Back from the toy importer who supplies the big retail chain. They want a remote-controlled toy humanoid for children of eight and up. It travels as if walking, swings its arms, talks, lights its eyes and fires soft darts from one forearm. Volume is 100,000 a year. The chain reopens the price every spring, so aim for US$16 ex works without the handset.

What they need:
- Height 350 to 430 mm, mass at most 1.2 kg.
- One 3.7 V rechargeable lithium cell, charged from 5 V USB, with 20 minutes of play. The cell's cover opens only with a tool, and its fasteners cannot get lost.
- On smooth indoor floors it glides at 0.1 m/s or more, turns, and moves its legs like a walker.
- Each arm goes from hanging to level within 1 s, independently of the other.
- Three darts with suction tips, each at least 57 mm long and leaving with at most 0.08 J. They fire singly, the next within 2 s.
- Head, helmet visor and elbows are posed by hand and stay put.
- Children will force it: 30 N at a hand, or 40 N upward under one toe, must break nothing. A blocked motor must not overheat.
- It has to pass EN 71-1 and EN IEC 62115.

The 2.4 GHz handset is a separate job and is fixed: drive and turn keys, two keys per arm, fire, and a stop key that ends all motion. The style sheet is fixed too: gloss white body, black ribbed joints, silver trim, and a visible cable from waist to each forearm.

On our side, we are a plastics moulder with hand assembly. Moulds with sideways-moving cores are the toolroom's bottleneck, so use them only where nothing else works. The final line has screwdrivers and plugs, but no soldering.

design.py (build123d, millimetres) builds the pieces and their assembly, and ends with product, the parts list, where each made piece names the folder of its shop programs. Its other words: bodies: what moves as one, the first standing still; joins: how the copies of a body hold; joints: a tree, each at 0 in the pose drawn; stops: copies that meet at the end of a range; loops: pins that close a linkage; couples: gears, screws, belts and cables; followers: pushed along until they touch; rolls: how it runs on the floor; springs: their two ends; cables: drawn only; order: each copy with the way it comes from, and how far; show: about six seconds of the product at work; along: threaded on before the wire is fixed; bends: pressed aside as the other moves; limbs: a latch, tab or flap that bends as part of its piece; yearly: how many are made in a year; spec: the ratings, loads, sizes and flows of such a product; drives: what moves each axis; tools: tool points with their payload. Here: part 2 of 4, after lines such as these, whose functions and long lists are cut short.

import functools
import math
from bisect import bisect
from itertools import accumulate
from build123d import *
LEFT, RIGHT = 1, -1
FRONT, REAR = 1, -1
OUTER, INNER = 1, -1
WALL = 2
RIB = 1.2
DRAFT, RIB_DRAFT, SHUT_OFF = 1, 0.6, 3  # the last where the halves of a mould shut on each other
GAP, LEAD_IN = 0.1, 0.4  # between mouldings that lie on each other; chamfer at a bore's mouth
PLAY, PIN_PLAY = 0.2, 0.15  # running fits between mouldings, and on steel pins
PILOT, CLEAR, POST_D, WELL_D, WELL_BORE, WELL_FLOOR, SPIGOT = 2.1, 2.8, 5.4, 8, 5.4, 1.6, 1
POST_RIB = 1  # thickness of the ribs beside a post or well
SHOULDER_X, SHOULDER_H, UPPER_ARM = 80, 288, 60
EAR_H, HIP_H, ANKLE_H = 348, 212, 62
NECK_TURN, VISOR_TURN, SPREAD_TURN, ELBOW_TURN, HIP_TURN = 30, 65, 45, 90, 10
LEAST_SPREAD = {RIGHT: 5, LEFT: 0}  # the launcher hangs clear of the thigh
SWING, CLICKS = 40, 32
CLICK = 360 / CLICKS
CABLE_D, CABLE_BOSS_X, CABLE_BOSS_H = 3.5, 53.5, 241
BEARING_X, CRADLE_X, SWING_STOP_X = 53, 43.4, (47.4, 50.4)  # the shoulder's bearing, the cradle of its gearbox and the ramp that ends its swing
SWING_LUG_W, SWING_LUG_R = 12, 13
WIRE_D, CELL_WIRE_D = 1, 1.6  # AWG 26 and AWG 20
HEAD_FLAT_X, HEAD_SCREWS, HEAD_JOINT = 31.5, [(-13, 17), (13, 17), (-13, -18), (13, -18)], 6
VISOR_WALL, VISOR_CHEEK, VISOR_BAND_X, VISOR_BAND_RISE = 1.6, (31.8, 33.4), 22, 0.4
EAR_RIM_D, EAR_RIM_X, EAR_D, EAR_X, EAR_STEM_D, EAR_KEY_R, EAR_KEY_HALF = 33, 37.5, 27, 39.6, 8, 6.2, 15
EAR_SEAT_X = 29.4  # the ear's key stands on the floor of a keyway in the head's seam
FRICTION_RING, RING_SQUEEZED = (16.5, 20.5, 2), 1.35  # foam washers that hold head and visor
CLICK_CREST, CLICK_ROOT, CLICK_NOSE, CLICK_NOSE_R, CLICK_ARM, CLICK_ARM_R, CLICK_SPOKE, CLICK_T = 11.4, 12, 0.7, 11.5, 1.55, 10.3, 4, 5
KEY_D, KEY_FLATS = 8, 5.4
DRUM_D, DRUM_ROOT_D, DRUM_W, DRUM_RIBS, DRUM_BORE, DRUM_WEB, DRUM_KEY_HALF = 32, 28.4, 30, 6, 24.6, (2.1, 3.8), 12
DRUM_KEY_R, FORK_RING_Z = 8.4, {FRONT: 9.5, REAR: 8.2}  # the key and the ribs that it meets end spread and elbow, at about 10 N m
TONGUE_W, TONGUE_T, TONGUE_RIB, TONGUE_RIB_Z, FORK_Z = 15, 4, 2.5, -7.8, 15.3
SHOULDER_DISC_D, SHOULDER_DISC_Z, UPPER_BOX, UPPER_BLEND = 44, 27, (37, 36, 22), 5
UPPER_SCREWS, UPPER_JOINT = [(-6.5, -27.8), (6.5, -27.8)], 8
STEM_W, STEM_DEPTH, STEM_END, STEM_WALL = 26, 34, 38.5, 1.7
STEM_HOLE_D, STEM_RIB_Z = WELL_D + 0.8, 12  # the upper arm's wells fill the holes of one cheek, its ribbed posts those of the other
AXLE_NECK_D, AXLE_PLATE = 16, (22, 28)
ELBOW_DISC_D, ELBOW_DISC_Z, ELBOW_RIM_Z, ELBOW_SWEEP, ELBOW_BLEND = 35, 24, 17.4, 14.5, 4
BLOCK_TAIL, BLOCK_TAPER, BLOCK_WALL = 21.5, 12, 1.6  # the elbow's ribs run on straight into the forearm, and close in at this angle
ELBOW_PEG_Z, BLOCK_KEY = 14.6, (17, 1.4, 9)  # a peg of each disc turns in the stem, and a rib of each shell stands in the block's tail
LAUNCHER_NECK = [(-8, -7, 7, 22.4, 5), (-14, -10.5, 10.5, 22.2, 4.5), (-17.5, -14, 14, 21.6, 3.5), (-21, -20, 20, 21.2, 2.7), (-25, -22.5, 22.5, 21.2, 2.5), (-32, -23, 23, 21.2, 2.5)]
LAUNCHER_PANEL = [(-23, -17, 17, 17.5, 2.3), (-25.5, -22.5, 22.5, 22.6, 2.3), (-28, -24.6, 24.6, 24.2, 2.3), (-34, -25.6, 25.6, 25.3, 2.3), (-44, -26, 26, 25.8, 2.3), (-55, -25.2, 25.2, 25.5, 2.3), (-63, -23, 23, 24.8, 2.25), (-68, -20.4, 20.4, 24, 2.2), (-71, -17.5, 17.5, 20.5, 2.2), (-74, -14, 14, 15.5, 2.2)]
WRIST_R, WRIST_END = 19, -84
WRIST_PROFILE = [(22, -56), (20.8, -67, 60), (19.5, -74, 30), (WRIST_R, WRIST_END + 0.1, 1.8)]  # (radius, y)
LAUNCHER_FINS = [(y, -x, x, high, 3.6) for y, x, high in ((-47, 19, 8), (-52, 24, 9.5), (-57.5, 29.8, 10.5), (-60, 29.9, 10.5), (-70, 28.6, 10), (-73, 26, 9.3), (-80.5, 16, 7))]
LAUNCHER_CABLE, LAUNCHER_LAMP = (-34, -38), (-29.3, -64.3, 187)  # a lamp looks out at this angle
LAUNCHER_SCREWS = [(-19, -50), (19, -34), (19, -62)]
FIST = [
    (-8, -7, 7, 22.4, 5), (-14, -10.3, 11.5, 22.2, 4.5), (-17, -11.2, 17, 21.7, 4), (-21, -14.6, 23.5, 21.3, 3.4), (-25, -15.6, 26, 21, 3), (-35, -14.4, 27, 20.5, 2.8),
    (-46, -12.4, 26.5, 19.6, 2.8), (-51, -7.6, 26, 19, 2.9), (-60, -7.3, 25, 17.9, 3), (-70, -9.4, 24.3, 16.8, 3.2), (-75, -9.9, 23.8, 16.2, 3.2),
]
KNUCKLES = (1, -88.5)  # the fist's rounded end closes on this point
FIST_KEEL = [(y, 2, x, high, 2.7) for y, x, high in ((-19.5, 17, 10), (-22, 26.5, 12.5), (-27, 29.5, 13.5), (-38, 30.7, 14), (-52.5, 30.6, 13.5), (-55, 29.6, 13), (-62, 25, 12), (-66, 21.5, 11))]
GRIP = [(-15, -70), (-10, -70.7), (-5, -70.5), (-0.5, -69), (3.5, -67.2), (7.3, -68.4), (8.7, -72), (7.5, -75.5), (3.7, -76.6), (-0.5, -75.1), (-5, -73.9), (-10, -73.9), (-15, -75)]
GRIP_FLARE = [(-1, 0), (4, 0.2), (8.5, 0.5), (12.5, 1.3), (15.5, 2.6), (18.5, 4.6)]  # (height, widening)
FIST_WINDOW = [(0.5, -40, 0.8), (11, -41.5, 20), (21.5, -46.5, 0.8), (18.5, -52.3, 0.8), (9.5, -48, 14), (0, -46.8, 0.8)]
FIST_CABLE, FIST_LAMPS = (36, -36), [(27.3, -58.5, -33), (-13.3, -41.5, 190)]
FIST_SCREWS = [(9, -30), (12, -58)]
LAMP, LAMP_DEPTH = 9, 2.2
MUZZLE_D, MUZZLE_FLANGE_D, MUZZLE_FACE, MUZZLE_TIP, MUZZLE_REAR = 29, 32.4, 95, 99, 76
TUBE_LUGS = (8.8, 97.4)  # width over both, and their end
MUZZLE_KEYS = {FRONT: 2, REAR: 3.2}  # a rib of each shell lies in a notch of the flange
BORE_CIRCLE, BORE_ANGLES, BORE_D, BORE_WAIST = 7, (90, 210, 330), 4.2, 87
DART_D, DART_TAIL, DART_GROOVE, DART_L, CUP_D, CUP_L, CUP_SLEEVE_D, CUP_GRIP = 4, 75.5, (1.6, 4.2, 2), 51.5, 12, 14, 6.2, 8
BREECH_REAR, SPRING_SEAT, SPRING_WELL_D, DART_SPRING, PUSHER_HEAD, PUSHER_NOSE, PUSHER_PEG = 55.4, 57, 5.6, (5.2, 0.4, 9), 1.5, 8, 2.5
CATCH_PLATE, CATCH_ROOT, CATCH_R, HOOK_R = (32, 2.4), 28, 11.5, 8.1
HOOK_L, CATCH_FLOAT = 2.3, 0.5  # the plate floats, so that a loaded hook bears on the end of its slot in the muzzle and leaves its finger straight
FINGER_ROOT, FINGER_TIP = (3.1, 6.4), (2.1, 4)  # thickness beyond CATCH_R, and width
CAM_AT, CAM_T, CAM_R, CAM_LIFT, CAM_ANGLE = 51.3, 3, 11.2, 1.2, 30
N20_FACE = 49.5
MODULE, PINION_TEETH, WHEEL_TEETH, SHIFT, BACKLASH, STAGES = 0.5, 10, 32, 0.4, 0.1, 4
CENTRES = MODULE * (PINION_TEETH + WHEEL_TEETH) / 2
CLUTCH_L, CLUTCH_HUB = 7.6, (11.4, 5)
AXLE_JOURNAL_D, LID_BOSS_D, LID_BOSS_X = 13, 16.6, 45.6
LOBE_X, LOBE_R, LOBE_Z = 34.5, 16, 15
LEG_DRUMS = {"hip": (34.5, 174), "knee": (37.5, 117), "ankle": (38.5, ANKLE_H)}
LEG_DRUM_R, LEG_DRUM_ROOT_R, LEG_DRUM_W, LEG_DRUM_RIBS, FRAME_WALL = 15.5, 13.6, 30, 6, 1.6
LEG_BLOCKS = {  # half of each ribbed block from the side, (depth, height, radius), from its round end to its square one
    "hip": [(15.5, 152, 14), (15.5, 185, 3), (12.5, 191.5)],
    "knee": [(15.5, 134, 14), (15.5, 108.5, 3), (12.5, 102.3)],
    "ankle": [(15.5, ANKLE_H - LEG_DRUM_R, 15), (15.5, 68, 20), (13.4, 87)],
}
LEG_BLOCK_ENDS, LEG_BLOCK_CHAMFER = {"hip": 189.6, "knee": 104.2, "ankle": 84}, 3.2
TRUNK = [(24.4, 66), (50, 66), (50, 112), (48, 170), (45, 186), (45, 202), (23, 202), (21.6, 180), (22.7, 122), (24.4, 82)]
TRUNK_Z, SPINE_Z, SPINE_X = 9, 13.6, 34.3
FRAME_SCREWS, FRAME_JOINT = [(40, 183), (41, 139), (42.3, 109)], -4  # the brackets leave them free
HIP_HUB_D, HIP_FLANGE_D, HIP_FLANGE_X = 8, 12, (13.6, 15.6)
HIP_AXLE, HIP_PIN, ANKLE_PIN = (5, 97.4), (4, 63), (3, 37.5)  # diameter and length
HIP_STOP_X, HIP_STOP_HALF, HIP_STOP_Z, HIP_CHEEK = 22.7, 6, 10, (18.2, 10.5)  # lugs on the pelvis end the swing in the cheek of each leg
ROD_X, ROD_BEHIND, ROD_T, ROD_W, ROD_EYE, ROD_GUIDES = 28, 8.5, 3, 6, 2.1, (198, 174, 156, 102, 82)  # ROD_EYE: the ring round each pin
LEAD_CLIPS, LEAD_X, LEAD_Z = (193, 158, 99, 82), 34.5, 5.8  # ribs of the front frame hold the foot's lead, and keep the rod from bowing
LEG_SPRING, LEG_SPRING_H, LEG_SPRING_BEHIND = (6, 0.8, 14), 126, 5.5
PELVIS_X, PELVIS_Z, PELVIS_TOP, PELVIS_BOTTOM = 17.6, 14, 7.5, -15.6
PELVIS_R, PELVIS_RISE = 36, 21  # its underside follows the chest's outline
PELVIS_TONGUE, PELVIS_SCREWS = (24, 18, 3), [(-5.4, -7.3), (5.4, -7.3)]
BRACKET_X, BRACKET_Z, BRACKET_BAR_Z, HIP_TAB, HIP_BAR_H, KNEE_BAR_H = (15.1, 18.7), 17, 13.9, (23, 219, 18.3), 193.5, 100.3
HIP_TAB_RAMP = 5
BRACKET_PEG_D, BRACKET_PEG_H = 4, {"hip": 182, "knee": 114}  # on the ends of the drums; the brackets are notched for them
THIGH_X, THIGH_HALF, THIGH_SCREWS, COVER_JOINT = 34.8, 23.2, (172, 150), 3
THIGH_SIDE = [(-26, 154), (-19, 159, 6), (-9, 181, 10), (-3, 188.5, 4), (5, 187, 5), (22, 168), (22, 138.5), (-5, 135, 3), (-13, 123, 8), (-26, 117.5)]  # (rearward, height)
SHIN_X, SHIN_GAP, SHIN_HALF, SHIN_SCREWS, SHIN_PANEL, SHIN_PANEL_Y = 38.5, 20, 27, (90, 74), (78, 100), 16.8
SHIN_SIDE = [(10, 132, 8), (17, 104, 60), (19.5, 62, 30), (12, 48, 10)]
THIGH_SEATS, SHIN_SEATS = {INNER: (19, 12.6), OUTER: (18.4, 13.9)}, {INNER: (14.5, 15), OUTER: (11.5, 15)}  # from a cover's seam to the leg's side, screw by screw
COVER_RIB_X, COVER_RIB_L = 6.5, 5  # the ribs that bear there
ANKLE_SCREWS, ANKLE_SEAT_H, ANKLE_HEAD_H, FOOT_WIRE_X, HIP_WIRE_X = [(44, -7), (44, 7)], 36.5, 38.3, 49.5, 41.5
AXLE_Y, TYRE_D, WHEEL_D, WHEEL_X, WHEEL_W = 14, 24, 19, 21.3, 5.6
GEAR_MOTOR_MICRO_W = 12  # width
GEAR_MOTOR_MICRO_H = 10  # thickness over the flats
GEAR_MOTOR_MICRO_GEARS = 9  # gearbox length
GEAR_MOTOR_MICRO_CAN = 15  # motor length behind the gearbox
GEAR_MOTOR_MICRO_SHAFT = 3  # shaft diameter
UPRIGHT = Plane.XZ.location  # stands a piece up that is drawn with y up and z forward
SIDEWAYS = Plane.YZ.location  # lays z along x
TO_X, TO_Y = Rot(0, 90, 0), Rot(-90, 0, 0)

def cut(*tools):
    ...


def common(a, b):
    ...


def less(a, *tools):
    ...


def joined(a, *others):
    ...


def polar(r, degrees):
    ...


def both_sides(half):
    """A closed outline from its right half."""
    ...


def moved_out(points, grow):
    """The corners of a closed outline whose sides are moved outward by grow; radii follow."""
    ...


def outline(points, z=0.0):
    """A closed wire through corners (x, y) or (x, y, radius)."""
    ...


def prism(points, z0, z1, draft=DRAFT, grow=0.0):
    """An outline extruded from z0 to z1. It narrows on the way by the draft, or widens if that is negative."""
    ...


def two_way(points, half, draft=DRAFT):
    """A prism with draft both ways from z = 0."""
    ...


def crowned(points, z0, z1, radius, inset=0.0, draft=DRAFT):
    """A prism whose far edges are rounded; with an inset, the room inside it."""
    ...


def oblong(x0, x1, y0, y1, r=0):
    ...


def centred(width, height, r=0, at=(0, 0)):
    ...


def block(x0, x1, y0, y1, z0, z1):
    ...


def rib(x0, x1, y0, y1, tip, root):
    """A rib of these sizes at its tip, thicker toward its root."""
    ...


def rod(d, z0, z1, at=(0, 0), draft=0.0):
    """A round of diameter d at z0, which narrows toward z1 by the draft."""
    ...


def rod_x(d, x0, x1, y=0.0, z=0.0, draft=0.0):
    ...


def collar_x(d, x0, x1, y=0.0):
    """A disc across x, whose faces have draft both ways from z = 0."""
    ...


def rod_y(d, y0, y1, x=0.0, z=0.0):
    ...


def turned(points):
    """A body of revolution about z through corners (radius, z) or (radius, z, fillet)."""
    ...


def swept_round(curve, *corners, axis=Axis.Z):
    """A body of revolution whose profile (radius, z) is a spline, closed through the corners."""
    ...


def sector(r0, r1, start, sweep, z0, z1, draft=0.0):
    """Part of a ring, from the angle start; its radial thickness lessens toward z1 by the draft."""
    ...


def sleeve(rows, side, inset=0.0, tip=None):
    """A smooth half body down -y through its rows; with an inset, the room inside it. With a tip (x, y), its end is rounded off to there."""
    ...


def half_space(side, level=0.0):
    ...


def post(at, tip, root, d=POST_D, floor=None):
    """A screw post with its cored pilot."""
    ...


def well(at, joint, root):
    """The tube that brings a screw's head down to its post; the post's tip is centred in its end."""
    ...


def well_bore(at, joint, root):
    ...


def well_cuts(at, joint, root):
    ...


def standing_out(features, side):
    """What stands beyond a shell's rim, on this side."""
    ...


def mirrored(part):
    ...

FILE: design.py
def make_ear():
    """Along z, in the head's x. Its stem carries the visor; its key ends the visor's swing, and clocks and seats it in the head."""
    r, press = EAR_D / 2, VISOR_CHEEK[1] + RING_SQUEEZED
    with BuildPart() as ear:
        add(swept_round([(r, EAR_RIM_X - 0.3), (r - 4, EAR_X - 0.9), (r / 3, EAR_X - 0.2), (0, EAR_X)], (0, press), (r, press)))
        add(sector(FRICTION_RING[1] / 2 + PLAY, r - 1.6, 0, 360, press, VISOR_CHEEK[1] + PLAY))  # keeps the friction ring
        cut(sector(EAR_KEY_R + 0.3, FRICTION_RING[0] / 2 - PLAY, 0, 360, press, EAR_RIM_X - 0.4, 2))  # coring
        add([rod(EAR_STEM_D + GAP, press, HEAD_FLAT_X - 3.6, draft=RIB_DRAFT), sector(2, EAR_KEY_R, -EAR_KEY_HALF, 2 * EAR_KEY_HALF, press, EAR_SEAT_X, DRAFT)])
        cut(rod(EAR_STEM_D - 3, HEAD_FLAT_X - 3.6, EAR_RIM_X, draft=DRAFT))
        cut(prism(centred(15, 1.6, 0.5), EAR_X - 1.1, EAR_X + 1, 0))  # slot across the face
    return ear.part


# ---------------------------------------------------------------- Arms


def ribbed(r, root, width, ribs):
    """The outer corners (radius, z) of a ribbed drum."""
    pitch, corners = (width - 3) / (ribs - 1), []  # the ribs' round edges are chamfers
    for k in range(ribs - 1):
        z = -width / 2 + 1.5 + (k + 0.5) * pitch
        corners += [(r, z - 1.6), (r - 0.4, z - 1.2), (root, z - 0.8), (root, z + 0.8), (r - 0.4, z + 1.2), (r, z + 1.6)]
    return [(r, -width / 2 + 0.4), *corners, (r, width / 2 - 0.4)]


def click_ring(z0, z1):
    """The room inside a toothed ring, with a notch on +x."""
    corners = [polar(r, (k + part) * CLICK) for k in range(CLICKS) for r, part in ((CLICK_ROOT, -0.04), (CLICK_ROOT, 0.04), (CLICK_CREST, 0.47), (CLICK_CREST, 0.53))]
    return prism(corners, z0, z1, -RIB_DRAFT)


def key(z0, z1, grow=0.0, draft=0.0):
    """A round with two flats, which carries a click spring."""
    return common(rod(KEY_D + 2 * grow, z0, z1, draft=draft), prism(centred(2 * KEY_D, KEY_FLATS + 2 * grow), z0, z1, draft))


def make_click_spring():
    """Two arms point each way round, so that it lets go alike in both directions. The noses press 0.25 into their notches.."""
    r0, r1, tip = CLICK_ARM_R - CLICK_ARM / 2, CLICK_ARM_R + CLICK_ARM / 2, CLICK - 4.5
    with BuildPart() as spring:
        with BuildSketch():
            Circle(KEY_D / 2 + 1.5)
            Rectangle(CLICK_SPOKE, 2 * CLICK_ARM_R)
            with PolarLocations(0, 2):
                add(sector(r0, r1, tip, 180 - 2 * tip, 0, 1).faces().sort_by(Axis.Z)[0])
            for way in (-1, 1):
                with PolarLocations(CLICK_NOSE_R - 0.5, 2, way * CLICK):
                    SlotCenterToCenter(1, 2 * CLICK_NOSE)
        extrude(amount=CLICK_T, dir=(0, 0, 1))
        cut(key(0, CLICK_T, 0.15), key(CLICK_T, CLICK_T - LEAD_IN, 0.15 + LEAD_IN, 45))
    return spring.part


def tongue_slot():
    return SIDEWAYS * prism(oblong(-(TONGUE_W + PLAY) / 2, (TONGUE_W + PLAY) / 2, TONGUE_RIB_Z - GAP, TONGUE_T / 2 + GAP), DRUM_BORE / 2 - 4, DRUM_D / 2 + 1, -RIB_DRAFT)


def drum_lower_bore():
    return rod(DRUM_BORE - 0.2, DRUM_WEB[0], -DRUM_W / 2, draft=-RIB_DRAFT)


def hollow_drum():
    """The toothed ring above the web, and the key that ends the travel under it."""
    half, top = DRUM_W / 2, DRUM_WEB[1] + CLICK_T + 0.5
    cut(click_ring(DRUM_WEB[1], top), rod(DRUM_BORE, top, half, draft=-RIB_DRAFT))
    stop = sector(DRUM_KEY_R, DRUM_BORE / 2 + 1, 180 - DRUM_KEY_HALF, 2 * DRUM_KEY_HALF, DRUM_WEB[0], -half, RIB_DRAFT)
    cut(less(drum_lower_bore(), stop))
    cut(rod(KEY_D + 2 * PLAY, 0, DRUM_WEB[1]))


def make_arm_drum():
    """The shoulder's: the tongue of the axle enters from +x, under the web."""
    with BuildPart() as drum:
        add(turned([(0, -DRUM_W / 2), *ribbed(DRUM_D / 2, DRUM_ROOT_D / 2, DRUM_W, DRUM_RIBS), (0, DRUM_W / 2)]))
        hollow_drum()
        cut(tongue_slot())
    return drum.part


def tongue(end):
    """The blade of the axle, with an eye for the joint's post and a rib under each edge."""
    blade = prism([(-7, -TONGUE_W / 2, 7), (end, -TONGUE_W / 2), (end, TONGUE_W / 2), (-7, TONGUE_W / 2, 7)], -TONGUE_T / 2, TONGUE_T / 2, 0)
    taper = UPRIGHT * prism([(0.5, 0), (8, TONGUE_RIB_Z), (end + 1, TONGUE_RIB_Z), (end + 1, 0)], -TONGUE_W, TONGUE_W, 0)
    ribs = [common(prism(oblong(0, end, way * (TONGUE_W / 2 - TONGUE_RIB), way * TONGUE_W / 2), -TONGUE_T / 2, TONGUE_RIB_Z - 1, RIB_DRAFT), taper) for way in (-1, 1)]
    return less(joined(blade, *ribs), rod(KEY_D + PLAY, -TONGUE_T, TONGUE_T))


def block_plan(r):
    """Round about the elbow, and tapering along +x to the tail's end."""
    def half_width(x):
        return r / polar(1, BLOCK_TAPER)[0] - x * math.tan(math.radians(BLOCK_TAPER))

    nose = polar(r, 90 - BLOCK_TAPER)
    corners = [(nose[0], -nose[1]), (BLOCK_TAIL, -half_width(BLOCK_TAIL)), (BLOCK_TAIL, half_width(BLOCK_TAIL)), nose]
    return Wire([Edge.make_three_point_arc(nose, (-r, 0), corners[0]), *[Edge.make_line(a, b) for a, b in zip(corners, corners[1:])]])


def block_pockets():
    """They core the tail out from both ends, and take the shells' ribs.."""
    near, far = DRUM_BORE / 2, BLOCK_TAIL - BLOCK_WALL
    wide = BLOCK_KEY[0] / 2 + GAP
    plan = [(near, -wide - (far - near) * math.tan(math.radians(BLOCK_TAPER))), (far, -wide)]
    plan += [(x, -y) for x, y in plan[::-1]]
    return [less(prism(plan, way * DRUM_W / 2, web, RIB_DRAFT), rod(DRUM_ROOT_D, way * DRUM_W / 2, web, draft=-RIB_DRAFT)) for way, web in zip((-1, 1), DRUM_WEB)]


def make_elbow_block():
    """The ribbed block of the elbow. Its tail, along +x, is fast in the forearm, and it turns between the stem's cheeks."""
    edge = ribbed(DRUM_D / 2, DRUM_ROOT_D / 2, DRUM_W, DRUM_RIBS)
    with BuildPart() as ribs:
        add(Solid.make_loft([Pos(0, 0, z) * block_plan(r) for r, z in [(DRUM_D / 2 - 0.4, -DRUM_W / 2), *edge, (DRUM_D / 2 - 0.4, DRUM_W / 2)]], ruled=True))
        hollow_drum()
        cut(*block_pockets())
    return ribs.part


def stem_gap(side, rise=0.0):
    """The room for the block under a cheek."""
    return prism(oblong(-DRUM_D, DRUM_D / 2 + 0.4, -DRUM_D, DRUM_D), side * (FORK_Z + rise), -side, -SHUT_OFF)


def stem_pocket(side):
    return crowned(oblong(DRUM_D / 2 + 3, STEM_END + 4, STEM_WALL - STEM_W / 2, STEM_W / 2 - STEM_WALL, 1.2), 0, side * FORK_Z, 0.8, draft=RIB_DRAFT)


def stem_seat(side):
    """The bore in which a disc's peg turns."""
    return rod(WELL_BORE + PLAY, side * (ELBOW_PEG_Z - 0.6), side * STEM_DEPTH / 2, draft=-RIB_DRAFT)


def elbow_stem(side):
    """Half of the silver fork round the elbow's block; +x runs up into the upper arm."""
    r, seat, top = STEM_W / 2, UPPER_ARM - UPPER_BOX[1], side * STEM_DEPTH / 2
    add(prism([(-r, -r, r - GAP), (STEM_END, -r), (STEM_END, r), (-r, r, r - GAP)], 0, top))
    add(prism(oblong(seat - 3.4, seat - 0.4, -r - 1, r + 1), 0, top))  # collar against the upper arm
    cut(stem_gap(side), stem_pocket(side))
    pivot = pivot_inside(side, [(-DRUM_KEY_HALF, ELBOW_TURN + DRUM_KEY_HALF)] if side == REAR else [])
    add([common(feature, half_space(-side, top - side)) for feature in (*pivot, rod(WELL_D + 1.2, side * (ELBOW_PEG_Z - 2.2), top, draft=-DRAFT))])
    cut(stem_seat(side), *[rod(STEM_HOLE_D, side * (FORK_Z - 1), top, (UPPER_ARM + y, x)) for x, y in UPPER_SCREWS])


def make_elbow_key_stem():
    with BuildPart() as stem:
        elbow_stem(FRONT)
    return stem.part


def make_elbow_stop_stem():
    with BuildPart() as stem:
        elbow_stem(REAR)
        cut(*pivot_cuts())
    return stem.part


def axle_pocket():
    return prism(oblong(DRUM_D / 2 + 2.6, SHOULDER_X - BEARING_X + 0.6, -5.2, 5.2, 1), -AXLE_PLATE[1], 4.2)


def make_shoulder_axle():
    """About the shoulder drum; +x runs into the torso."""
    near, flange = DRUM_D / 2 + 0.5, SHOULDER_X - BEARING_X + PLAY + GAP
    spring, end = SHOULDER_X - CLUTCH_X - WALL - CLICK_T - 2 * PLAY, SHOULDER_X - CLUTCH_X + CLUTCH_HUB[1]
    journal, lug = SHOULDER_X - LID_BOSS_X, SHOULDER_X - SWING_STOP_X[0]
    with BuildPart() as axle:
        add(two_way(oblong(near, near + 3.2, -AXLE_PLATE[0] / 2, AXLE_PLATE[0] / 2, 0.8), AXLE_PLATE[1] / 2))
        add(tongue(near + 1))
        add([rod_x(AXLE_NECK_D, near + 1, flange + 1), collar_x(AXLE_NECK_D + 4, flange, flange + 2)])
        add([block(flange + 1, spring - 1, -5.5, 5.5, -1.2, 1.2), two_way(oblong(flange + 1, spring - 1, -1.2, 1.2), 5.5)])
        add([collar_x(AXLE_JOURNAL_D, x, x + 2) for x in (journal, spring - 2)])  # they run in the gearbox's lid
        add(prism(oblong(flange + 1.8, lug, -SWING_LUG_W / 2, SWING_LUG_W / 2), 0, SWING_LUG_R, RIB_DRAFT))
        add([SIDEWAYS * key(spring - 1, end - 1, 0.06), SIDEWAYS * key(end - 1, end, 0.06, 35)])
        cut(axle_pocket())
    return axle.part


def disc(d, top, side, inset=0.0):
    """One cheek of a fork: a shallow dome with a round edge."""
    r = d / 2 - inset
    return turned([(0, 0), (r + 0.4, 0), (r, side * (top - inset - 0.6), 4.5 - inset), (r / 3, side * (top - inset), 30), (0, side * (top - inset))])


def fork_gap(d, side, grow=0.0):
    """The room for the drum between the cheeks."""
    return rod(d + 1.4 + 2 * grow, side * (FORK_Z + grow), -side, draft=-1.5)


def pivot_inside(side, free):
    """The post or well in the middle of a fork's cheek, and the ring that the drum turns on. It has gaps from, to in degrees, which end in ribs.."""
    tip, r = side * FORK_RING_Z[side], DRUM_BORE / 2 - 0.25
    ends = sorted(free) or [(0, 0)]
    rings = [sector(r - 1.75, r, a[1], (b[0] - a[1]) % 360 or 360, tip, side * 30, -DRAFT) for a, b in zip(ends, ends[1:] + ends[:1])]
    if side == FRONT:
        return [less(key(-TONGUE_T / 2 - GAP, 30, draft=-0.5), rod(PILOT, -TONGUE_T / 2 - GAP, 16, draft=RIB_DRAFT)), *rings]
    stops = [Rot(0, 0, angle) * rib(3.4, r - 0.6, way * GAP, way * (GAP + 1.7), tip, -30) for gap in free for angle, way in zip(gap, (-1, 1))]
    return [rod(WELL_D + 0.6, -TONGUE_T / 2 - GAP, -30, draft=-RIB_DRAFT), *rings, *stops]


def pivot_cuts():
    return well_cuts((0, 0), -TONGUE_T / 2 - GAP, -30)[:2]


@functools.cache
def upper_arm_skin(side, inset=0.0):
    wide, long, deep = UPPER_BOX
    r, plan = SHOULDER_DISC_D / 2, oblong(-wide / 2, wide / 2, -long, -4, 3)
    flare = turned([(0, 0), (r + UPPER_BLEND, 0), (r + UPPER_BLEND, side * (deep - 0.3)), (r + 1.4, side * deep, UPPER_BLEND), (r - 2.4, side * (deep + 3.4)), (0, side * (deep + 3.4))])
    blend = [] if inset else [common(flare, prism(plan, 0, side * (deep + 4), DRAFT, -2.6))]  # the disc runs out into the box
    return joined(disc(SHOULDER_DISC_D, SHOULDER_DISC_Z, side, inset), crowned(plan, 0, side * deep, 2.5, inset), *blend)


def stem_notch(side):
    return prism(oblong(-STEM_W / 2 - GAP, STEM_W / 2 + GAP, -UPPER_BOX[1] - 0.4, -UPPER_BOX[1] + 2.9), 0, side * (STEM_DEPTH / 2 + GAP))


def hollow_fork(room, d, side, inside):
    cut(less(room, *inside))
    cut(less(fork_gap(d, side), *inside))


def stem_post(x, y):
    """A screw post with two ribs along the arm, whose sloping ends lead into the stem's hole."""
    ribs = [rib(x - POST_RIB / 2, x + POST_RIB / 2, y + way * PILOT, y + way * (STEM_HOLE_D / 2 - PLAY), STEM_RIB_Z, 30) for way in (-1, 1)]
    slope = rod(POST_D - 2 * PLAY, STEM_RIB_Z, 30, (x, y), -30)
    return joined(post((x, y), UPPER_JOINT, 30), *[common(blade, slope) for blade in ribs])


def make_upper_arm_front():
    with BuildPart() as shell:
        add(upper_arm_skin(FRONT))
        pivot = pivot_inside(FRONT, [])
        hollow_fork(upper_arm_skin(FRONT, WALL), SHOULDER_DISC_D, FRONT, [*pivot, *[stem_post(*at) for at in UPPER_SCREWS]])
        add(standing_out(pivot[:1], REAR))
        cut(stem_notch(FRONT))
    return shell.part


def make_upper_arm_rear():
    with BuildPart() as shell:
        add(upper_arm_skin(REAR))
        wells = [well(at, UPPER_JOINT, -30) for at in UPPER_SCREWS]
        free = [(180 + LEAST_SPREAD[RIGHT] - DRUM_KEY_HALF, 180 + SPREAD_TURN + DRUM_KEY_HALF), (360 - SPREAD_TURN - DRUM_KEY_HALF, 360 - LEAST_SPREAD[LEFT] + DRUM_KEY_HALF)]
        hollow_fork(upper_arm_skin(REAR, WALL), SHOULDER_DISC_D, REAR, [*pivot_inside(REAR, free), *wells])
        add(standing_out(wells, FRONT))
        cut(stem_notch(REAR), *pivot_cuts(), *[tool for at in UPPER_SCREWS for tool in well_cuts(at, UPPER_JOINT, -30)])
    return shell.part


def elbow_gaps(side, grow=0.0):
    """The room under a forearm's disc in which the stem swings, and the mouth for the block's tail."""
    r = DRUM_D / 2 + GAP
    tail = [(r / polar(1, BLOCK_TAPER)[0] + y * math.tan(math.radians(BLOCK_TAPER)), y) for y in (-6, -BLOCK_TAIL - GAP)]
    return [prism(oblong(-24, 24, -ELBOW_SWEEP, 24), side * (ELBOW_RIM_Z + grow), -side, -SHUT_OFF, grow), prism(both_sides(tail), side * (DRUM_W / 2 + GAP + grow), -side, -SHUT_OFF, grow)]


def elbow_fixings(side):
    """The peg on the elbow's axis, and the rib in the block's tail."""
    wide, thick, tip = BLOCK_KEY
    end = BLOCK_WALL + 2 * GAP - BLOCK_TAIL
    peg = less(rod(WELL_BORE - GAP, side * ELBOW_PEG_Z, side * 30, draft=-RIB_DRAFT), rod(CLEAR, side * ELBOW_PEG_Z, side * 30, draft=RIB_DRAFT))
    return [peg, rib(GAP - wide / 2, wide / 2 - GAP, end, end + thick, side * tip, side * 30)]


def with_disc(body, side, inset):
    """The elbow's disc runs out into the forearm."""
    cheek = disc(ELBOW_DISC_D, ELBOW_DISC_Z, side, inset)
    both = joined(body, cheek).solid()
    crease = [edge for edge in new_edges(body, cheek, combined=both) if side * edge.center().Z > 1]
    return both if inset else both.fillet(ELBOW_BLEND, crease)


def cable_entry(at, side, inset):
    """The boss on a forearm's outer side."""
    way = math.copysign(1, at[0])
    foot = [(7.6 - inset, -12)] if inset else [(12, -14), (6.9, -8.5, 4)]
    boss = turned([(0, foot[0][1]), *foot, (5.6 - inset, -inset, max(1.5 - inset, 0.3)), (0, -inset)])
    return common(Pos(*at) * Rot(0, way * 90, 0) * boss, half_space(side))


def forearm_notches(cable, lamps, side):
    way = math.copysign(1, cable[0])
    holes = [rod_x(CABLE_D + GAP, cable[0] + way, cable[0] - 4 * way, cable[1])]
    window = prism(oblong(-WALL - GAP, 3, -LAMP / 2 - GAP, LAMP / 2 + GAP), 0, side * (LAMP / 2 + GAP), SHUT_OFF, PLAY)
    seat = prism(oblong(-WALL - 3, -WALL + GAP, -LAMP / 2 - 1, LAMP / 2 + 1), 0, side * (LAMP / 2 + GAP))  # for the lens's flange
    return holes + [Pos(x, y) * Rot(0, 0, angle) * joined(window, seat) for x, y, angle in lamps]


@functools.cache
def launcher_skin(side, inset=0.0):
    """A neck from the disc, a tapering wrist, the raised panel over both, and a short fin on either side."""
    corners = moved_out(both_sides([(0, WRIST_PROFILE[0][1] + 0.5), *WRIST_PROFILE, (0, WRIST_END - 0.5)]), -inset)[: len(WRIST_PROFILE) + 2]
    wrist = common(TO_Y * turned([(0, corners[0][1]), *corners[1:-1], (0, corners[-1][1])]), half_space(side))
    fins = sleeve(LAUNCHER_FINS, side, inset)
    body = joined(with_disc(sleeve(LAUNCHER_NECK, side, inset), side, inset), sleeve(LAUNCHER_PANEL, side, inset))
    return joined(joined(joined(body, wrist), fins), cable_entry(LAUNCHER_CABLE, side, inset))


def launcher_notches(side):
    return [rod_y(MUZZLE_D + PLAY, WRIST_END - 2, WRIST_END + 3), *forearm_notches(LAUNCHER_CABLE, [LAUNCHER_LAMP], side)]

def launcher_ribs(side):
    """They trap and key the muzzle's flange, trap the catch's plate and the motor, and leave room for the rear finger."""
    root, rear = side * 30, -N20_FACE + GEAR_MOTOR_MICRO_GEARS + GEAR_MOTOR_MICRO_CAN
    wide, high = GEAR_MOTOR_MICRO_W / 2 + GAP, GEAR_MOTOR_MICRO_H / 2 + GAP
    flange = WRIST_END + WALL + 2 + 3 * GAP
    ribs = [less(rib(-WRIST_R, WRIST_R, flange, flange + RIB, 0, root), rod_y(MUZZLE_D + 1.6, flange - 2, flange + 4))]
    ribs.append(rib(-MUZZLE_KEYS[side] / 2, MUZZLE_KEYS[side] / 2, WRIST_END + 1, flange + RIB / 2, side * (MUZZLE_D / 2 + PLAY), root))
    for y in (-N20_FACE - 0.3, -N20_FACE + 13):
        cradle = less(rib(-7.6, 7.6, y, y + RIB, side * 1.5, root), block(-wide, wide, y - 2, y + 3, 0, side * high))
        ribs.append(less(cradle, prism(centred(FINGER_ROOT[1] + 1, 6, 0, (0, y)), 0, -CATCH_R - FINGER_ROOT[0] - 0.8, RIB_DRAFT)) if side == REAR else cradle)
    for way in (LEFT, RIGHT):
        ribs.append(rib(way * 3.2, way * 5.6, -N20_FACE - GAP - 1, -N20_FACE - GAP, side * 2.2, root))
        ribs.append(rib(way * 2.8, way * 5.6, rear + GAP, rear + GAP + 1, side * 2.2, root))
        seat = rib(way * 9, way * 10.2, -CATCH_ROOT - 2, -CATCH_ROOT + CATCH_PLATE[1] + 1.6, side * 12.4, root)
        ribs.append(less(seat, block(-20, 20, -CATCH_ROOT - CATCH_FLOAT, -CATCH_ROOT + CATCH_PLATE[1] + GAP, 0, side * (CATCH_PLATE[0] / 2 + GAP))))
        ribs.append(rib(way * (CATCH_PLATE[0] / 2 + GAP), way * 26, -CATCH_ROOT + 0.2, -CATCH_ROOT + 0.2 + RIB, 0, root))
    return ribs


def forearm_shell(skin, side, screws, ribs, notches):
    """A forearm's half: posts in the front one, wells in the rear one."""
    elbow = elbow_fixings(side)
    fixings = [post(at, 0, 30) if side == FRONT else well(at, 0, -30) for at in screws]
    add(skin(side))
    cut(less(skin(side, WALL), *elbow, *fixings, *ribs))
    cut(less(joined(*elbow_gaps(side)), *elbow))
    cut(*notches)
    if side == REAR:
        add(standing_out(fixings, FRONT))
        cut(*[tool for at in screws for tool in well_cuts(at, 0, -30)])


def make_launcher_front():
    with BuildPart() as shell:
        forearm_shell(launcher_skin, FRONT, LAUNCHER_SCREWS, launcher_ribs(FRONT), launcher_notches(FRONT))
    return shell.part


def make_launcher_rear():
    with BuildPart() as shell:
        forearm_shell(launcher_skin, REAR, LAUNCHER_SCREWS, launcher_ribs(REAR), launcher_notches(REAR))
    return shell.part


@functools.cache
def fist_body(side, inset=0.0):
    """One taper from the elbow to the knuckles."""
    return sleeve(FIST, side, inset, KNUCKLES)


def grip(side, grow=0.0):
    """The teardrop between thumb and finger, whose mouth is rounded."""
    sections = []
    for z, wider in GRIP_FLARE:
        spots = [Vector(x, y, side * (z - grow * wider / 4)) for x, y in moved_out(GRIP, grow + wider)]
        sections.append(Wire([Edge.make_spline(spots, parameters=list(range(len(spots)))), Edge.make_line(spots[-1], spots[0])]))
    return Solid.make_loft(sections)


@functools.cache
def fist_skin(side, inset=0.0):
    keel = sleeve(FIST_KEEL, side, inset)
    body = with_disc(less(fist_body(side, inset), grip(side, inset)), side, inset)
    return joined(joined(body, keel), cable_entry(FIST_CABLE, side, inset))


def fist_notches(side):
    return forearm_notches(FIST_CABLE, FIST_LAMPS, side)


def fist_window(grow=0.0):
    return prism(FIST_WINDOW, 12, 30, 0, grow)


def make_fist_front():
    with BuildPart() as shell:
        forearm_shell(fist_skin, FRONT, FIST_SCREWS, [], [*fist_notches(FRONT), fist_window()])
    return shell.part


def make_fist_rear():
    with BuildPart() as shell:
        forearm_shell(fist_skin, REAR, FIST_SCREWS, [], fist_notches(REAR))
    return shell.part


def make_wrist_lens():
    with BuildPart() as lens:
        add(common(fist_body(FRONT, -0.2), fist_window(-GAP)))
        add(common(fist_body(FRONT, WALL + GAP), fist_window(1.2)))  # flange
        cut(fist_body(FRONT, WALL + 1.3))
    return lens.part


def make_side_lens():
    """Its face looks along z, and the shell's wall lies between z = -WALL and 0. A lamp is glued into its socket."""
    flange = -WALL - 2 * GAP
    with BuildPart() as lens:
        add(crowned(centred(LAMP, LAMP - 0.2, 0.8), flange, 0.7, 0.5))
        add([prism(centred(LAMP + 1.6, LAMP - 0.2, 0.8), flange, flange - 1.2), rod(5.2, flange, flange - LAMP_DEPTH - 1.2, draft=DRAFT)])
        cut(rod(3.1, flange - LAMP_DEPTH - 1.2, -0.8))  # LED 3 mm
    return lens.part


# The launcher's works are drawn along z, in millimetres from the elbow, with y to the rear

BORES = [polar(BORE_CIRCLE, a) for a in BORE_ANGLES]
BREECH_PEG = polar(BORE_CIRCLE + 1, 270)
BREECH_JOINT = MUZZLE_REAR - SPIGOT


def make_muzzle():
    r, flange = MUZZLE_D / 2, -WRIST_END - WALL - GAP
    with BuildPart() as muzzle:
        add(turned([(0, flange - 2), (MUZZLE_FLANGE_D / 2, flange - 2), (MUZZLE_FLANGE_D / 2, flange), (r, flange), (r - 0.25, MUZZLE_FACE, 1), (0, MUZZLE_FACE)]))
        cut(rod(MUZZLE_D - 5.4, MUZZLE_FACE - 0.5, MUZZLE_FACE))  # sunk face
        cut(rod(MUZZLE_D - 2 * WALL, flange - 2, MUZZLE_FACE - 2.3, draft=DRAFT))
        add([rod(7.2, MUZZLE_FACE - 1, MUZZLE_TIP, at, 2) for at in BORES])
        for angle in BORE_ANGLES:  # a lug on either side of each tube
            add(Rot(0, 0, angle) * prism(centred(2, TUBE_LUGS[0], 0, (BORE_CIRCLE, 0)), MUZZLE_FACE - 1, TUBE_LUGS[1]))
        add([rod(7, MUZZLE_REAR, MUZZLE_FACE - 1, at, -RIB_DRAFT) for at in BORES])
        add([rod(POST_D, BREECH_JOINT, MUZZLE_REAR), rod(7.4, MUZZLE_REAR, MUZZLE_FACE - 1, draft=-RIB_DRAFT), rod(2.4, MUZZLE_REAR - 1.5, MUZZLE_FACE - 1, BREECH_PEG, -RIB_DRAFT)])
        cut(rod(PILOT, BREECH_JOINT, MUZZLE_FACE - 2.3, draft=RIB_DRAFT), *[rod(BORE_D, BORE_WAIST, end, at, -RIB_DRAFT) for at in BORES for end in (MUZZLE_REAR, MUZZLE_TIP)])
        for angle in BORE_ANGLES:  # slots for the hooks
            cut(Rot(0, 0, angle) * prism(oblong(BORE_CIRCLE, CATCH_R, -1.4, 1.4), MUZZLE_REAR, DART_TAIL + DART_GROOVE[0] + HOOK_L + GAP))
        cut(*[prism(oblong(-wide / 2 - GAP, wide / 2 + GAP, -side * (r + GAP), -side * MUZZLE_FLANGE_D), flange - 2, flange, 0) for side, wide in MUZZLE_KEYS.items()])
    return muzzle.part


def make_breech():
    with BuildPart() as breech:
        add(rod(2 * CATCH_R - 1, MUZZLE_REAR, MUZZLE_REAR - 1.6))
        add([rod(SPRING_WELL_D + 2.8, MUZZLE_REAR, BREECH_REAR, at, RIB_DRAFT) for at in BORES])
        add(rod(WELL_D + 0.4, MUZZLE_REAR, BREECH_REAR, draft=RIB_DRAFT))
        cut(*[rod(SPRING_WELL_D, SPRING_SEAT, MUZZLE_REAR, at, -RIB_DRAFT) for at in BORES])
        cut(*well_cuts((0, 0), BREECH_JOINT, BREECH_REAR), rod(2.4 + PLAY, MUZZLE_REAR, MUZZLE_REAR - 2, BREECH_PEG))
    return breech.part


def catch_room():
    """Inside the plate and the fingers, up to the hooks."""
    corners = [polar((CATCH_R + 0.25) / math.cos(math.radians(15)), 15 + 30 * k) for k in range(12)]
    return prism(corners, CATCH_ROOT - CATCH_PLATE[1], DART_TAIL + DART_GROOVE[0], 0.52)


def make_catch():
    """Three springy fingers on a plate."""
    groove = DART_TAIL + DART_GROOVE[0]
    root, tip = (oblong(CATCH_R - inward, CATCH_R + thick, -wide / 2, wide / 2) for inward, (thick, wide) in ((0, FINGER_ROOT), (0.6, FINGER_TIP)))
    with BuildPart() as catch:
        add(prism(centred(CATCH_PLATE[0], CATCH_PLATE[0], 6), CATCH_ROOT, CATCH_ROOT - CATCH_PLATE[1]))
        for angle in BORE_ANGLES:
            add(Rot(0, 0, angle) * Solid.make_loft([outline(root, CATCH_ROOT), outline(tip, groove + 0.7)], ruled=True))
            hook = [(HOOK_R, groove), (CATCH_R + 1.4, groove), (CATCH_R + 1.4, groove + 0.5), (CATCH_R + 0.3, groove + HOOK_L), (HOOK_R + 1.1, groove + HOOK_L), (HOOK_R, groove + 0.6)]
            add(Rot(0, 0, angle) * UPRIGHT * prism(hook, -1.1, 1.1, 0))
        cut(catch_room(), rod(10.6, CATCH_ROOT - CATCH_PLATE[1], CATCH_ROOT, polar(CATCH_R + CAM_LIFT - 5, CAM_ANGLE)))  # with a way in for the cam's lobe
    return catch.part


def make_cam():
    with BuildPart() as cam:
        with BuildSketch():
            Circle(CAM_R)
            add(Face(outline([polar(CAM_R - 0.1, -32), (CATCH_R + CAM_LIFT + 1.4, 0, 5), polar(CAM_R - 0.1, 32)])))
        extrude(amount=CAM_T, dir=(0, 0, 1))
        cut(sector(3.6, CAM_R - 1.6, 0, 360, 1.6, CAM_T))
        add(rod(WELL_BORE - 0.1, CAM_T, CAM_T + 3.5))  # runs in the breech
        cut(less(rod(GEAR_MOTOR_MICRO_SHAFT + GAP, 0, CAM_T + 3.5), block(-2, 2, 1.05, 2, 0, 10)))  # slips on the N20 D shaft, which bears no pressing
    return cam.part


def make_pusher():
    with BuildPart() as pusher:
        add(rod(SPRING_WELL_D - 0.4, -PUSHER_NOSE - PUSHER_HEAD, -PUSHER_NOSE))
        add(rod(DART_GROOVE[2], -PUSHER_NOSE, 0, draft=RIB_DRAFT))
        add(rod(3.6, -PUSHER_NOSE - PUSHER_HEAD, -PUSHER_NOSE - PUSHER_HEAD - PUSHER_PEG, draft=5))  # seats the spring
    return pusher.part


def make_dart_shaft():
    r, (start, end, neck) = DART_D / 2, DART_GROOVE
    with BuildPart() as shaft:
        add(turned([(0, 0), (r - 0.7, 0), (r, 0.9), (r, start), (neck / 2, start), (neck / 2, end), (r, end + 0.8), (r, DART_L - 0.4), (r - 0.4, DART_L), (0, DART_L)]))
    return shaft.part


def make_dart_cup():
    r, sleeve = CUP_D / 2, CUP_SLEEVE_D / 2
    with BuildPart() as cup:
        add(turned([(DART_D / 2, 0), (sleeve - 0.2, 0), (sleeve, CUP_GRIP + 1.5, 1), (r - 1, CUP_L - 2.4, 4), (r, CUP_L - 0.6), (r, CUP_L), (r - 0.7, CUP_L), (r - 2, CUP_L - 1.8, 3), (0, CUP_L - 3), (0, CUP_GRIP), (DART_D / 2 - 0.4, CUP_GRIP), (DART_D / 2, CUP_GRIP - 0.4)]))
    return cup.part


# ---------------------------------------------------------------- Pelvis and legs

PELVIS_APEX = PELVIS_BOTTOM - PELVIS_R * (1 / polar(1, PELVIS_RISE)[0] - 1)
PELVIS_OUTLINE = both_sides([(0, PELVIS_APEX, PELVIS_R), (PELVIS_X, PELVIS_APEX + PELVIS_X * math.tan(math.radians(PELVIS_RISE)), 3.6), (PELVIS_X, PELVIS_TOP, 3.6)])  # about the middle of the hip axis


def pelvis_body(side, inset=0.0):
    return crowned(PELVIS_OUTLINE, 0, side * PELVIS_Z, 3, inset)


def pelvis_bores(side):
    """Holes in the seam for the axle, and for the legs' hubs with their flanges."""
    holes = [rod_x(HIP_AXLE[0] + GAP, -20, 20)]
    for way in (LEFT, RIGHT):
        flange = rod_x(HIP_FLANGE_D + 0.6, way * (HIP_FLANGE_X[0] - 0.5), way * (HIP_FLANGE_X[1] + PLAY))
        holes += [rod_x(HIP_HUB_D + 0.6, way * (HIP_FLANGE_X[0] - 0.5), way * 20), flange if side == FRONT else common(flange, half_space(FRONT, -1.4))]
    return holes


def hip_pin_hole(way):
    return rod_x(HIP_PIN[0] - 0.04, way * 8, way * (PELVIS_X + 1), 0, -ROD_BEHIND)


def pelvis_fixings(side):
    left = post(PELVIS_SCREWS[1], 0, 20) if side == FRONT else well(PELVIS_SCREWS[1], 0, -20)
    return [left, left.mirror(Plane.YZ)]


def pelvis_half(side):
    wide, deep, high = PELVIS_TONGUE
    add(prism(centred(wide, 2 * high, 1), side * (PELVIS_Z - 1), side * deep))  # tongue for chest or back
    inside = pelvis_fixings(side)
    for way in (LEFT, RIGHT):  # bearings of axle and pin
        inside.append(rib(way * 8.6, way * 11.6, -4.4 if side == FRONT else -9, 20, 0, side * 20))
        inside += [rib(way * (PELVIS_X - 3.6), way * 20, -20, 20, 0, -20)] if side == REAR else []
    cut(less(pelvis_body(side, WALL - GAP), *inside), prism(centred(13, 2 * high - 3.4, 0.5), 0, side * (deep - 1.7), RIB_DRAFT))


def make_pelvis_front():
    with BuildPart() as pelvis:
        add([prism(PELVIS_OUTLINE, HIP_STOP_Z, 0, RIB_DRAFT), crowned(PELVIS_OUTLINE, HIP_STOP_Z, PELVIS_Z, 3)])
        add([prism(oblong(way * (PELVIS_X - 4), way * HIP_STOP_X, -HIP_STOP_HALF, HIP_STOP_HALF), HIP_STOP_Z, PELVIS_Z, RIB_DRAFT) for way in (LEFT, RIGHT)])  # stop lugs
        pelvis_half(FRONT)
        cut(*pelvis_bores(FRONT))
    return pelvis.part


def make_pelvis_rear():
    with BuildPart() as pelvis:
        add(pelvis_body(REAR))
        pelvis_half(REAR)
        add(standing_out(pelvis_fixings(REAR), FRONT))
        cut(*pelvis_bores(REAR), hip_pin_hole(LEFT), hip_pin_hole(RIGHT), *[tool for at in PELVIS_SCREWS for tool in well_cuts(at, 0, -20)])
    return pelvis.part


def leg_block(name, side, inset=0.0):
    """Half of a block like a servo's case: its ribs run straight from the square end, and round the other."""
    x, end, half, corner = LEG_DRUMS[name][0], LEG_BLOCK_ENDS[name], LEG_DRUM_W / 2, LEG_BLOCK_CHAMFER
    profile, way = [(y, z, *r) for z, y, *r in both_sides(LEG_BLOCKS[name])], math.copysign(1, end - LEG_BLOCKS[name][0][1])
    edge = [(LEG_DRUM_ROOT_R - inset, 0)] if inset else ribbed(LEG_DRUM_R, LEG_DRUM_ROOT_R, LEG_DRUM_W - 0.6, LEG_DRUM_RIBS)[1:-1]
    levels = [(edge[0][0], -half - 1), *edge[bool(inset) :], (edge[-1][0], half + 1)]
    ribs = Solid.make_loft([SIDEWAYS * outline(moved_out(profile, r - LEG_DRUM_R), x + at) for r, at in levels], ruled=True)
    plan = both_sides([(half, end - way * 60), (half, end - way * corner), (half - corner, end)])
    return common(ribs, Pos(x, 0) * prism(plan, 0, side * 20, DRAFT, -inset))


@functools.cache
def frame_skin(side, inset=0.0):
    """Half of the left leg's black frame: the lobe at the hip, three ribbed blocks and the trunk between them."""
    half = LEG_DRUM_W / 2 - inset
    drums = [leg_block(name, side, inset) for name in LEG_BLOCKS]
    lobe = Pos(LOBE_X, HIP_H) * turned([(0, 0), (LOBE_R - inset, 0), (LOBE_R - inset - 0.3, side * (LOBE_Z - inset), 2 - inset), (0, side * (LOBE_Z - inset))])
    cheek = prism(oblong(HIP_CHEEK[0], LOBE_X - 5, HIP_H - HIP_CHEEK[1], HIP_H + HIP_CHEEK[1]), 0, side * (LOBE_Z - PLAY - inset), RIB_DRAFT, -inset)
    parts = [lobe, cheek, *drums]
    if not inset:
        parts += [common(rod_x(BRACKET_PEG_D, LEG_DRUMS[drum][0] - half - 2.4, LEG_DRUMS[drum][0] + half + 2.4, y), half_space(side)) for drum, y in BRACKET_PEG_H.items()]
    if side == REAR:  # channel for the rod
        parts.append(prism([TRUNK[0], (SPINE_X, TRUNK[0][1]), (SPINE_X, TRUNK[6][1]), *TRUNK[6:]], 0, -SPINE_Z + inset, DRAFT, -inset))
    return joined(prism(TRUNK, 0, side * (TRUNK_Z - inset), DRAFT, -inset), *parts)


def frame_bores():
    """Holes in the frame's seam, for the hip axle, the covers' posts, the ankle pin and the foot's lead."""
    holes = [rod_x(HIP_AXLE[0] + PIN_PLAY, HIP_FLANGE_X[0] - 1, HIP_AXLE[1] / 2 + 0.3, HIP_H), rod_x(ANKLE_PIN[0] + PIN_PLAY, LEG_DRUMS["ankle"][0] - 17, LEG_DRUMS["ankle"][0] + 17, ANKLE_H)]
    for y in (*THIGH_SCREWS, *SHIN_SCREWS):
        holes += [rod_x(WELL_D + 0.7, 17, ROD_X, y), rod_x(WELL_D + 0.7, 43, 56, y)]
    return [*holes, rod_y(4, HIP_H + 9, HIP_H + LOBE_R + 1, HIP_WIRE_X), rod_y(6, ANKLE_H - LEG_DRUM_R - 1, ANKLE_H - 10, FOOT_WIRE_X - 3)]


def rod_pin_slots():
    """The rod's pins swing freely in them."""
    x, half, swing = LEG_DRUMS["ankle"][0], LEG_DRUM_W / 2, polar(ROD_BEHIND, HIP_TURN)[1] + 0.5
    spans = [(HIP_CHEEK[0] - 1, HIP_CHEEK[0] + 4.2, HIP_H, HIP_PIN[0] / 2), *[(x + way * (half - 4.2), x + way * (half + 1), ANKLE_H, ANKLE_PIN[0] / 2) for way in (-1, 1)]]
    return [prism(oblong(a, b, y - swing - r, y + swing + r), -ROD_BEHIND + r + 0.6, -18, -SHUT_OFF) for a, b, y, r in spans]


def hip_stop_notch():
    """Its flanks meet the pelvis's lug face to face."""
    cos, sin = polar(1, HIP_TURN)
    levels = [(z, (HIP_STOP_HALF + z * sin) / cos, HIP_STOP_X + gap) for z, gap in ((HIP_STOP_Z - 1.5, 0.5), (LOBE_Z + 1, 0.6))]
    return Solid.make_loft([outline(oblong(HIP_CHEEK[0] - 1, end, HIP_H - half, HIP_H + half), z) for z, half, end in levels], ruled=True)


def frame_half(side):
    add(frame_skin(side))
    add(common(rod_x(HIP_HUB_D, HIP_FLANGE_X[0] + GAP, HIP_CHEEK[0] + 1, HIP_H), half_space(side)))
    ankle = LEG_DRUMS["ankle"][0] - LEG_DRUM_W / 2
    spans = ((HIP_CHEEK[0], HIP_CHEEK[0] + 3.4, HIP_H, 12), (HIP_AXLE[1] / 2 - 2.5, LOBE_X + LOBE_R, HIP_H, 4.5), (ankle, ankle + 2.6, ANKLE_H, 5.4))
    bearings = [rib(a, b, y - half, y + half, 0, side * 20) for a, b, y, half in spans]
    if side == FRONT:
        posts = [post(at, FRAME_JOINT, 20) for at in FRAME_SCREWS]
        x, y = FRAME_SCREWS[-1]
        web = rib(x - 1.9, x + 1.9, LEG_BLOCK_ENDS["knee"] + 1, y - 1.6, 0, 20)  # ties the lowest post to the knee's end
        lining = rib(HIP_CHEEK[0], HIP_STOP_X + 2.3, HIP_H - 12, HIP_H + 12, HIP_STOP_Z - 3.2, 20)
        clips = [less(rib(18, LEAD_X + 3.5, y, y + RIB, LEAD_Z - 2, 20), prism(centred(2 * WIRE_D - GAP, 6, 0, (LEAD_X, y)), 20, 0, -RIB_DRAFT)) for y in LEAD_CLIPS]
        backs = [rib(ROD_X - 1.2, ROD_X + 1.2, y, y + RIB, ROD_W / 2 + 0.6 - ROD_BEHIND, 20) for y in LEAD_CLIPS]
        cut(less(frame_skin(side, FRAME_WALL), *posts, web, *bearings, lining, *clips, *backs), hip_stop_notch())
        add([*standing_out([*posts, *backs], REAR), common(collar_x(HIP_FLANGE_D, *HIP_FLANGE_X, HIP_H), half_space(FRONT))])  # the pelvis closes over the flange
    else:
        d, _, long = LEG_SPRING
        pocket = rib(ROD_X - 8, ROD_X + d / 2 + 1.5, LEG_SPRING_H - RIB, LEG_SPRING_H + long + RIB, -1, -20)  # seats the centring spring
        pocket = less(pocket, prism(centred(d + 0.6, long + 0.12, 0, (ROD_X, LEG_SPRING_H + long / 2)), 0, -20, RIB_DRAFT), prism(centred(d + 1.8, long + 1.3, 0, (ROD_X, LEG_SPRING_H + long / 2)), -1, -2.4, 25))
        guides = [pocket, *[rib(ROD_X - 8, ROD_X + 3.6, y, y + RIB, -5, -20) for y in ROD_GUIDES]]
        way = prism(oblong(ROD_X - ROD_T / 2 - PLAY, ROD_X + ROD_T / 2 + PLAY, ANKLE_H, HIP_H), -20, 0, -RIB_DRAFT)
        cut(less(frame_skin(side, FRAME_WALL), *bearings, *[less(guide, way) for guide in guides], *[well(at, FRAME_JOINT, -20) for at in FRAME_SCREWS]))
        eye_room = rod_x(2 * (ROD_BEHIND + ROD_EYE + PLAY) + ANKLE_PIN[0] + PIN_PLAY, ROD_X - 3, ROD_X + 3, ANKLE_H)
        cut(prism(oblong(ROD_X - 2, ROD_X + 2, ANKLE_H, ANKLE_H + 8), 0, -ROD_BEHIND - ROD_W / 2 - 0.4), common(eye_room, prism(oblong(ROD_X - 2, ROD_X + 2, ANKLE_H - 6, ANKLE_H + 8), 0, -20)))
        cut(*rod_pin_slots(), *[tool for at in FRAME_SCREWS for tool in well_cuts(at, FRAME_JOINT, -20)])
    cut(*frame_bores())


@functools.cache
def make_left_frame_front():
    with BuildPart() as frame:
        frame_half(FRONT)
    return frame.part


@functools.cache
def make_left_frame_rear():
    with BuildPart() as frame:
        frame_half(REAR)
    return frame.part


def make_right_frame_front():
    return mirrored(make_left_frame_front())


def make_right_frame_rear():
    return mirrored(make_left_frame_rear())


def make_leg_rod():
    """It lies behind the leg and keeps the sole level."""
    d, wire, long = LEG_SPRING
    x, y = LEG_SPRING_BEHIND - ROD_BEHIND, LEG_SPRING_H + long / 2
    with BuildPart() as bar:
        with BuildSketch():
            with Locations((0, (HIP_H + ANKLE_H) / 2)):
                Rectangle(ROD_W, HIP_H - ANKLE_H)
            with Locations((x, y)):
                RectangleRounded(d + 4.2, long + 8, 2)
                RectangleRounded(d + 0.4, long, 0.3, mode=Mode.SUBTRACT)
            with Locations((x, y - long / 2), (x, y + long / 2)):  # pegs keep the spring in its window
                RectangleRounded(d - 2 * wire - 1.4, 2.4, 0.6)
            for h, (pin, _) in ((HIP_H, HIP_PIN), (ANKLE_H, ANKLE_PIN)):
                with Locations((0, h)):
                    Circle((pin + PIN_PLAY) / 2 + ROD_EYE)
                    Circle((pin + PIN_PLAY) / 2, mode=Mode.SUBTRACT)
        extrude(amount=ROD_T / 2, both=True)
    return bar.part


def horseshoe(bar, end):
    """The silver U round a drum: its bar at y = bar, its legs reaching to y = end."""
    (inner, outer), way = BRACKET_X, math.copysign(1, bar - end)
    shape = both_sides([(inner - 3, bar - way * 3.6), (inner, bar - way * 6.6), (inner, end), (outer, end), (outer, bar - way * 4.6), (outer - 4.6, bar)])
    add(prism(shape, GAP, BRACKET_Z - 0.8, RIB_DRAFT))
    add(prism(shape, BRACKET_Z - 0.8, BRACKET_Z, 35, -0.2))  # bevelled rim
    cut(bar_notch(bar))


def bar_notch(bar):
    return prism(centred(2 * BRACKET_X[0] + 0.2, 20, 0, (0, bar)), 0, BRACKET_BAR_Z, RIB_DRAFT)


def peg_notch(drum):
    return rod_x(BRACKET_PEG_D + GAP, -22, 22, BRACKET_PEG_H[drum])


def make_hip_bracket():
    wide, top, front = HIP_TAB
    with BuildPart() as bracket:
        horseshoe(HIP_BAR_H, LEG_DRUMS["hip"][1] - 9)
        add(crowned([(-wide / 2, HIP_BAR_H - 1.5), (wide / 2, HIP_BAR_H - 1.5), (wide / 2, top, wide / 2 - 0.5), (-wide / 2, top, wide / 2 - 0.5)], LOBE_Z + GAP, front, 0.8))
        ramp = [(HIP_BAR_H - 2, BRACKET_Z), (HIP_BAR_H, BRACKET_Z), (HIP_BAR_H + HIP_TAB_RAMP, front + GAP), (HIP_BAR_H - 2, front + GAP)]
        cut(SIDEWAYS * prism(ramp, -wide, wide, 0))  # the tab slopes down to the bar
        cut(hip_bracket_notch(), peg_notch("hip"))
    return bracket.part


def hip_bracket_notch():
    return rod_x(WELL_D + 1, -22, 22, THIGH_SCREWS[0])


def make_knee_bracket():
    with BuildPart() as bracket:
        horseshoe(KNEE_BAR_H, LEG_DRUMS["knee"][1] + 3)
        cut(peg_notch("knee"))
    return bracket.part


# The covers are drawn about their seam, with x rearward, y up and z toward the left leg's outer side


@functools.cache
def thigh_skin(side, inset=0.0):
    """An open tube, deeper at the top of its front."""
    sections = []
    for y, front in ((110, 19), (195, 25.5)):
        plan = [(-front, 0), (-front + 1.2, side * 12, 40), (-front + 4.5, side * THIGH_HALF, 8), (19, side * THIGH_HALF, 6), (20, 0)]
        whole = [*plan, *[(p[0], -p[1], *p[2:]) for p in plan[-2:0:-1]]]
        sections.append(Plane.XZ.offset(-y).location * outline(moved_out(whole, -inset)[: len(plan)]))
    return Solid.make_loft(sections, ruled=True)


def thigh_body(side, inset=0.0):
    return common(thigh_skin(side, inset), prism(THIGH_SIDE, -side, side * (THIGH_HALF + 1), RIB_DRAFT))


def cover_fixings(side, heights):
    """The outer cover has the posts, the inner one the wells."""
    return [post((0, y), COVER_JOINT, 30) if side == OUTER else well((0, y), COVER_JOINT, -30) for y in heights]


def cover_ribs(side, heights, seats):
    """They stand before and behind each post or well, and bear on the leg's side."""
    return [rib(way * COVER_RIB_X, way * (COVER_RIB_X + POST_RIB), y - COVER_RIB_L / 2, y + COVER_RIB_L / 2, side * seat, side * 30) for y, seat in zip(heights, seats[side]) for way in (-1, 1)]


def cover_well_bores(heights):
    return [well_bore((0, y), COVER_JOINT, -30) for y in heights]


def cover_screw_cuts(heights):
    return [tool for y in heights for tool in well_cuts((0, y), COVER_JOINT, -30)]


def thigh_cover(side):
    fixings = cover_fixings(side, THIGH_SCREWS)
    add(thigh_body(side))
    cut(less(thigh_skin(side, WALL), *fixings, *cover_ribs(side, THIGH_SCREWS, THIGH_SEATS)))
    if side == INNER:
        add(standing_out(fixings, OUTER))
        cut(*cover_screw_cuts(THIGH_SCREWS))


def make_left_thigh_outer():
    with BuildPart() as cover:
        thigh_cover(OUTER)
    return cover.part


def make_left_thigh_inner():
    with BuildPart() as cover:
        thigh_cover(INNER)
    return cover.part


def make_right_thigh_outer():
    return mirrored(make_left_thigh_outer())


def make_right_thigh_inner():
    return mirrored(make_left_thigh_inner())


def shin_plate(side, inset=0.0):
    return crowned(both_sides(SHIN_SIDE), side * SHIN_GAP, side * SHIN_HALF, 5, inset, 3)


def shin_cover(side):
    """A domed side plate, and half of the panels before and behind the shin."""
    low, high = SHIN_PANEL
    shape = [(low, 0), (low - 0.3, side * (SHIN_GAP - 0.3), 5), (low - 8, side * (SHIN_GAP - 0.2)), (low - 8, side * SHIN_HALF), (high + 6, side * SHIN_HALF), (high + 6, side * (SHIN_GAP - 0.2)), (high + 0.2, side * (SHIN_GAP - 0.3), 5), (high, 0)]
    panels = []
    for way in (-1, 1):
        wedge = prism(oblong(way * (SHIN_PANEL_Y - 1.6), way * SHIN_PANEL_Y, 50, 120), 0, side * SHIN_HALF, -RIB_DRAFT)
        panels.append(common(wedge, SIDEWAYS * prism(shape, -20, 20, 0)))
    inside = [*panels, *cover_fixings(side, SHIN_SCREWS), *cover_ribs(side, SHIN_SCREWS, SHIN_SEATS)]
    add(shin_plate(side))
    cut(less(shin_plate(side, WALL), *inside))
    add([common(feature, half_space(-side, side * SHIN_GAP)) for feature in inside])
    if side == INNER:
        cut(*cover_screw_cuts(SHIN_SCREWS))


def make_shin_outer():
    with BuildPart() as cover:
        shin_cover(OUTER)
    return cover.part


def make_shin_inner():
    with BuildPart() as cover:
        shin_cover(INNER)
    return cover.part


# ---------------------------------------------------------------- Feet, drawn about their seam with z up

AXLE_H = TYRE_D / 2
FOOT_MOTOR_Y = AXLE_Y - STAGES * CENTRES
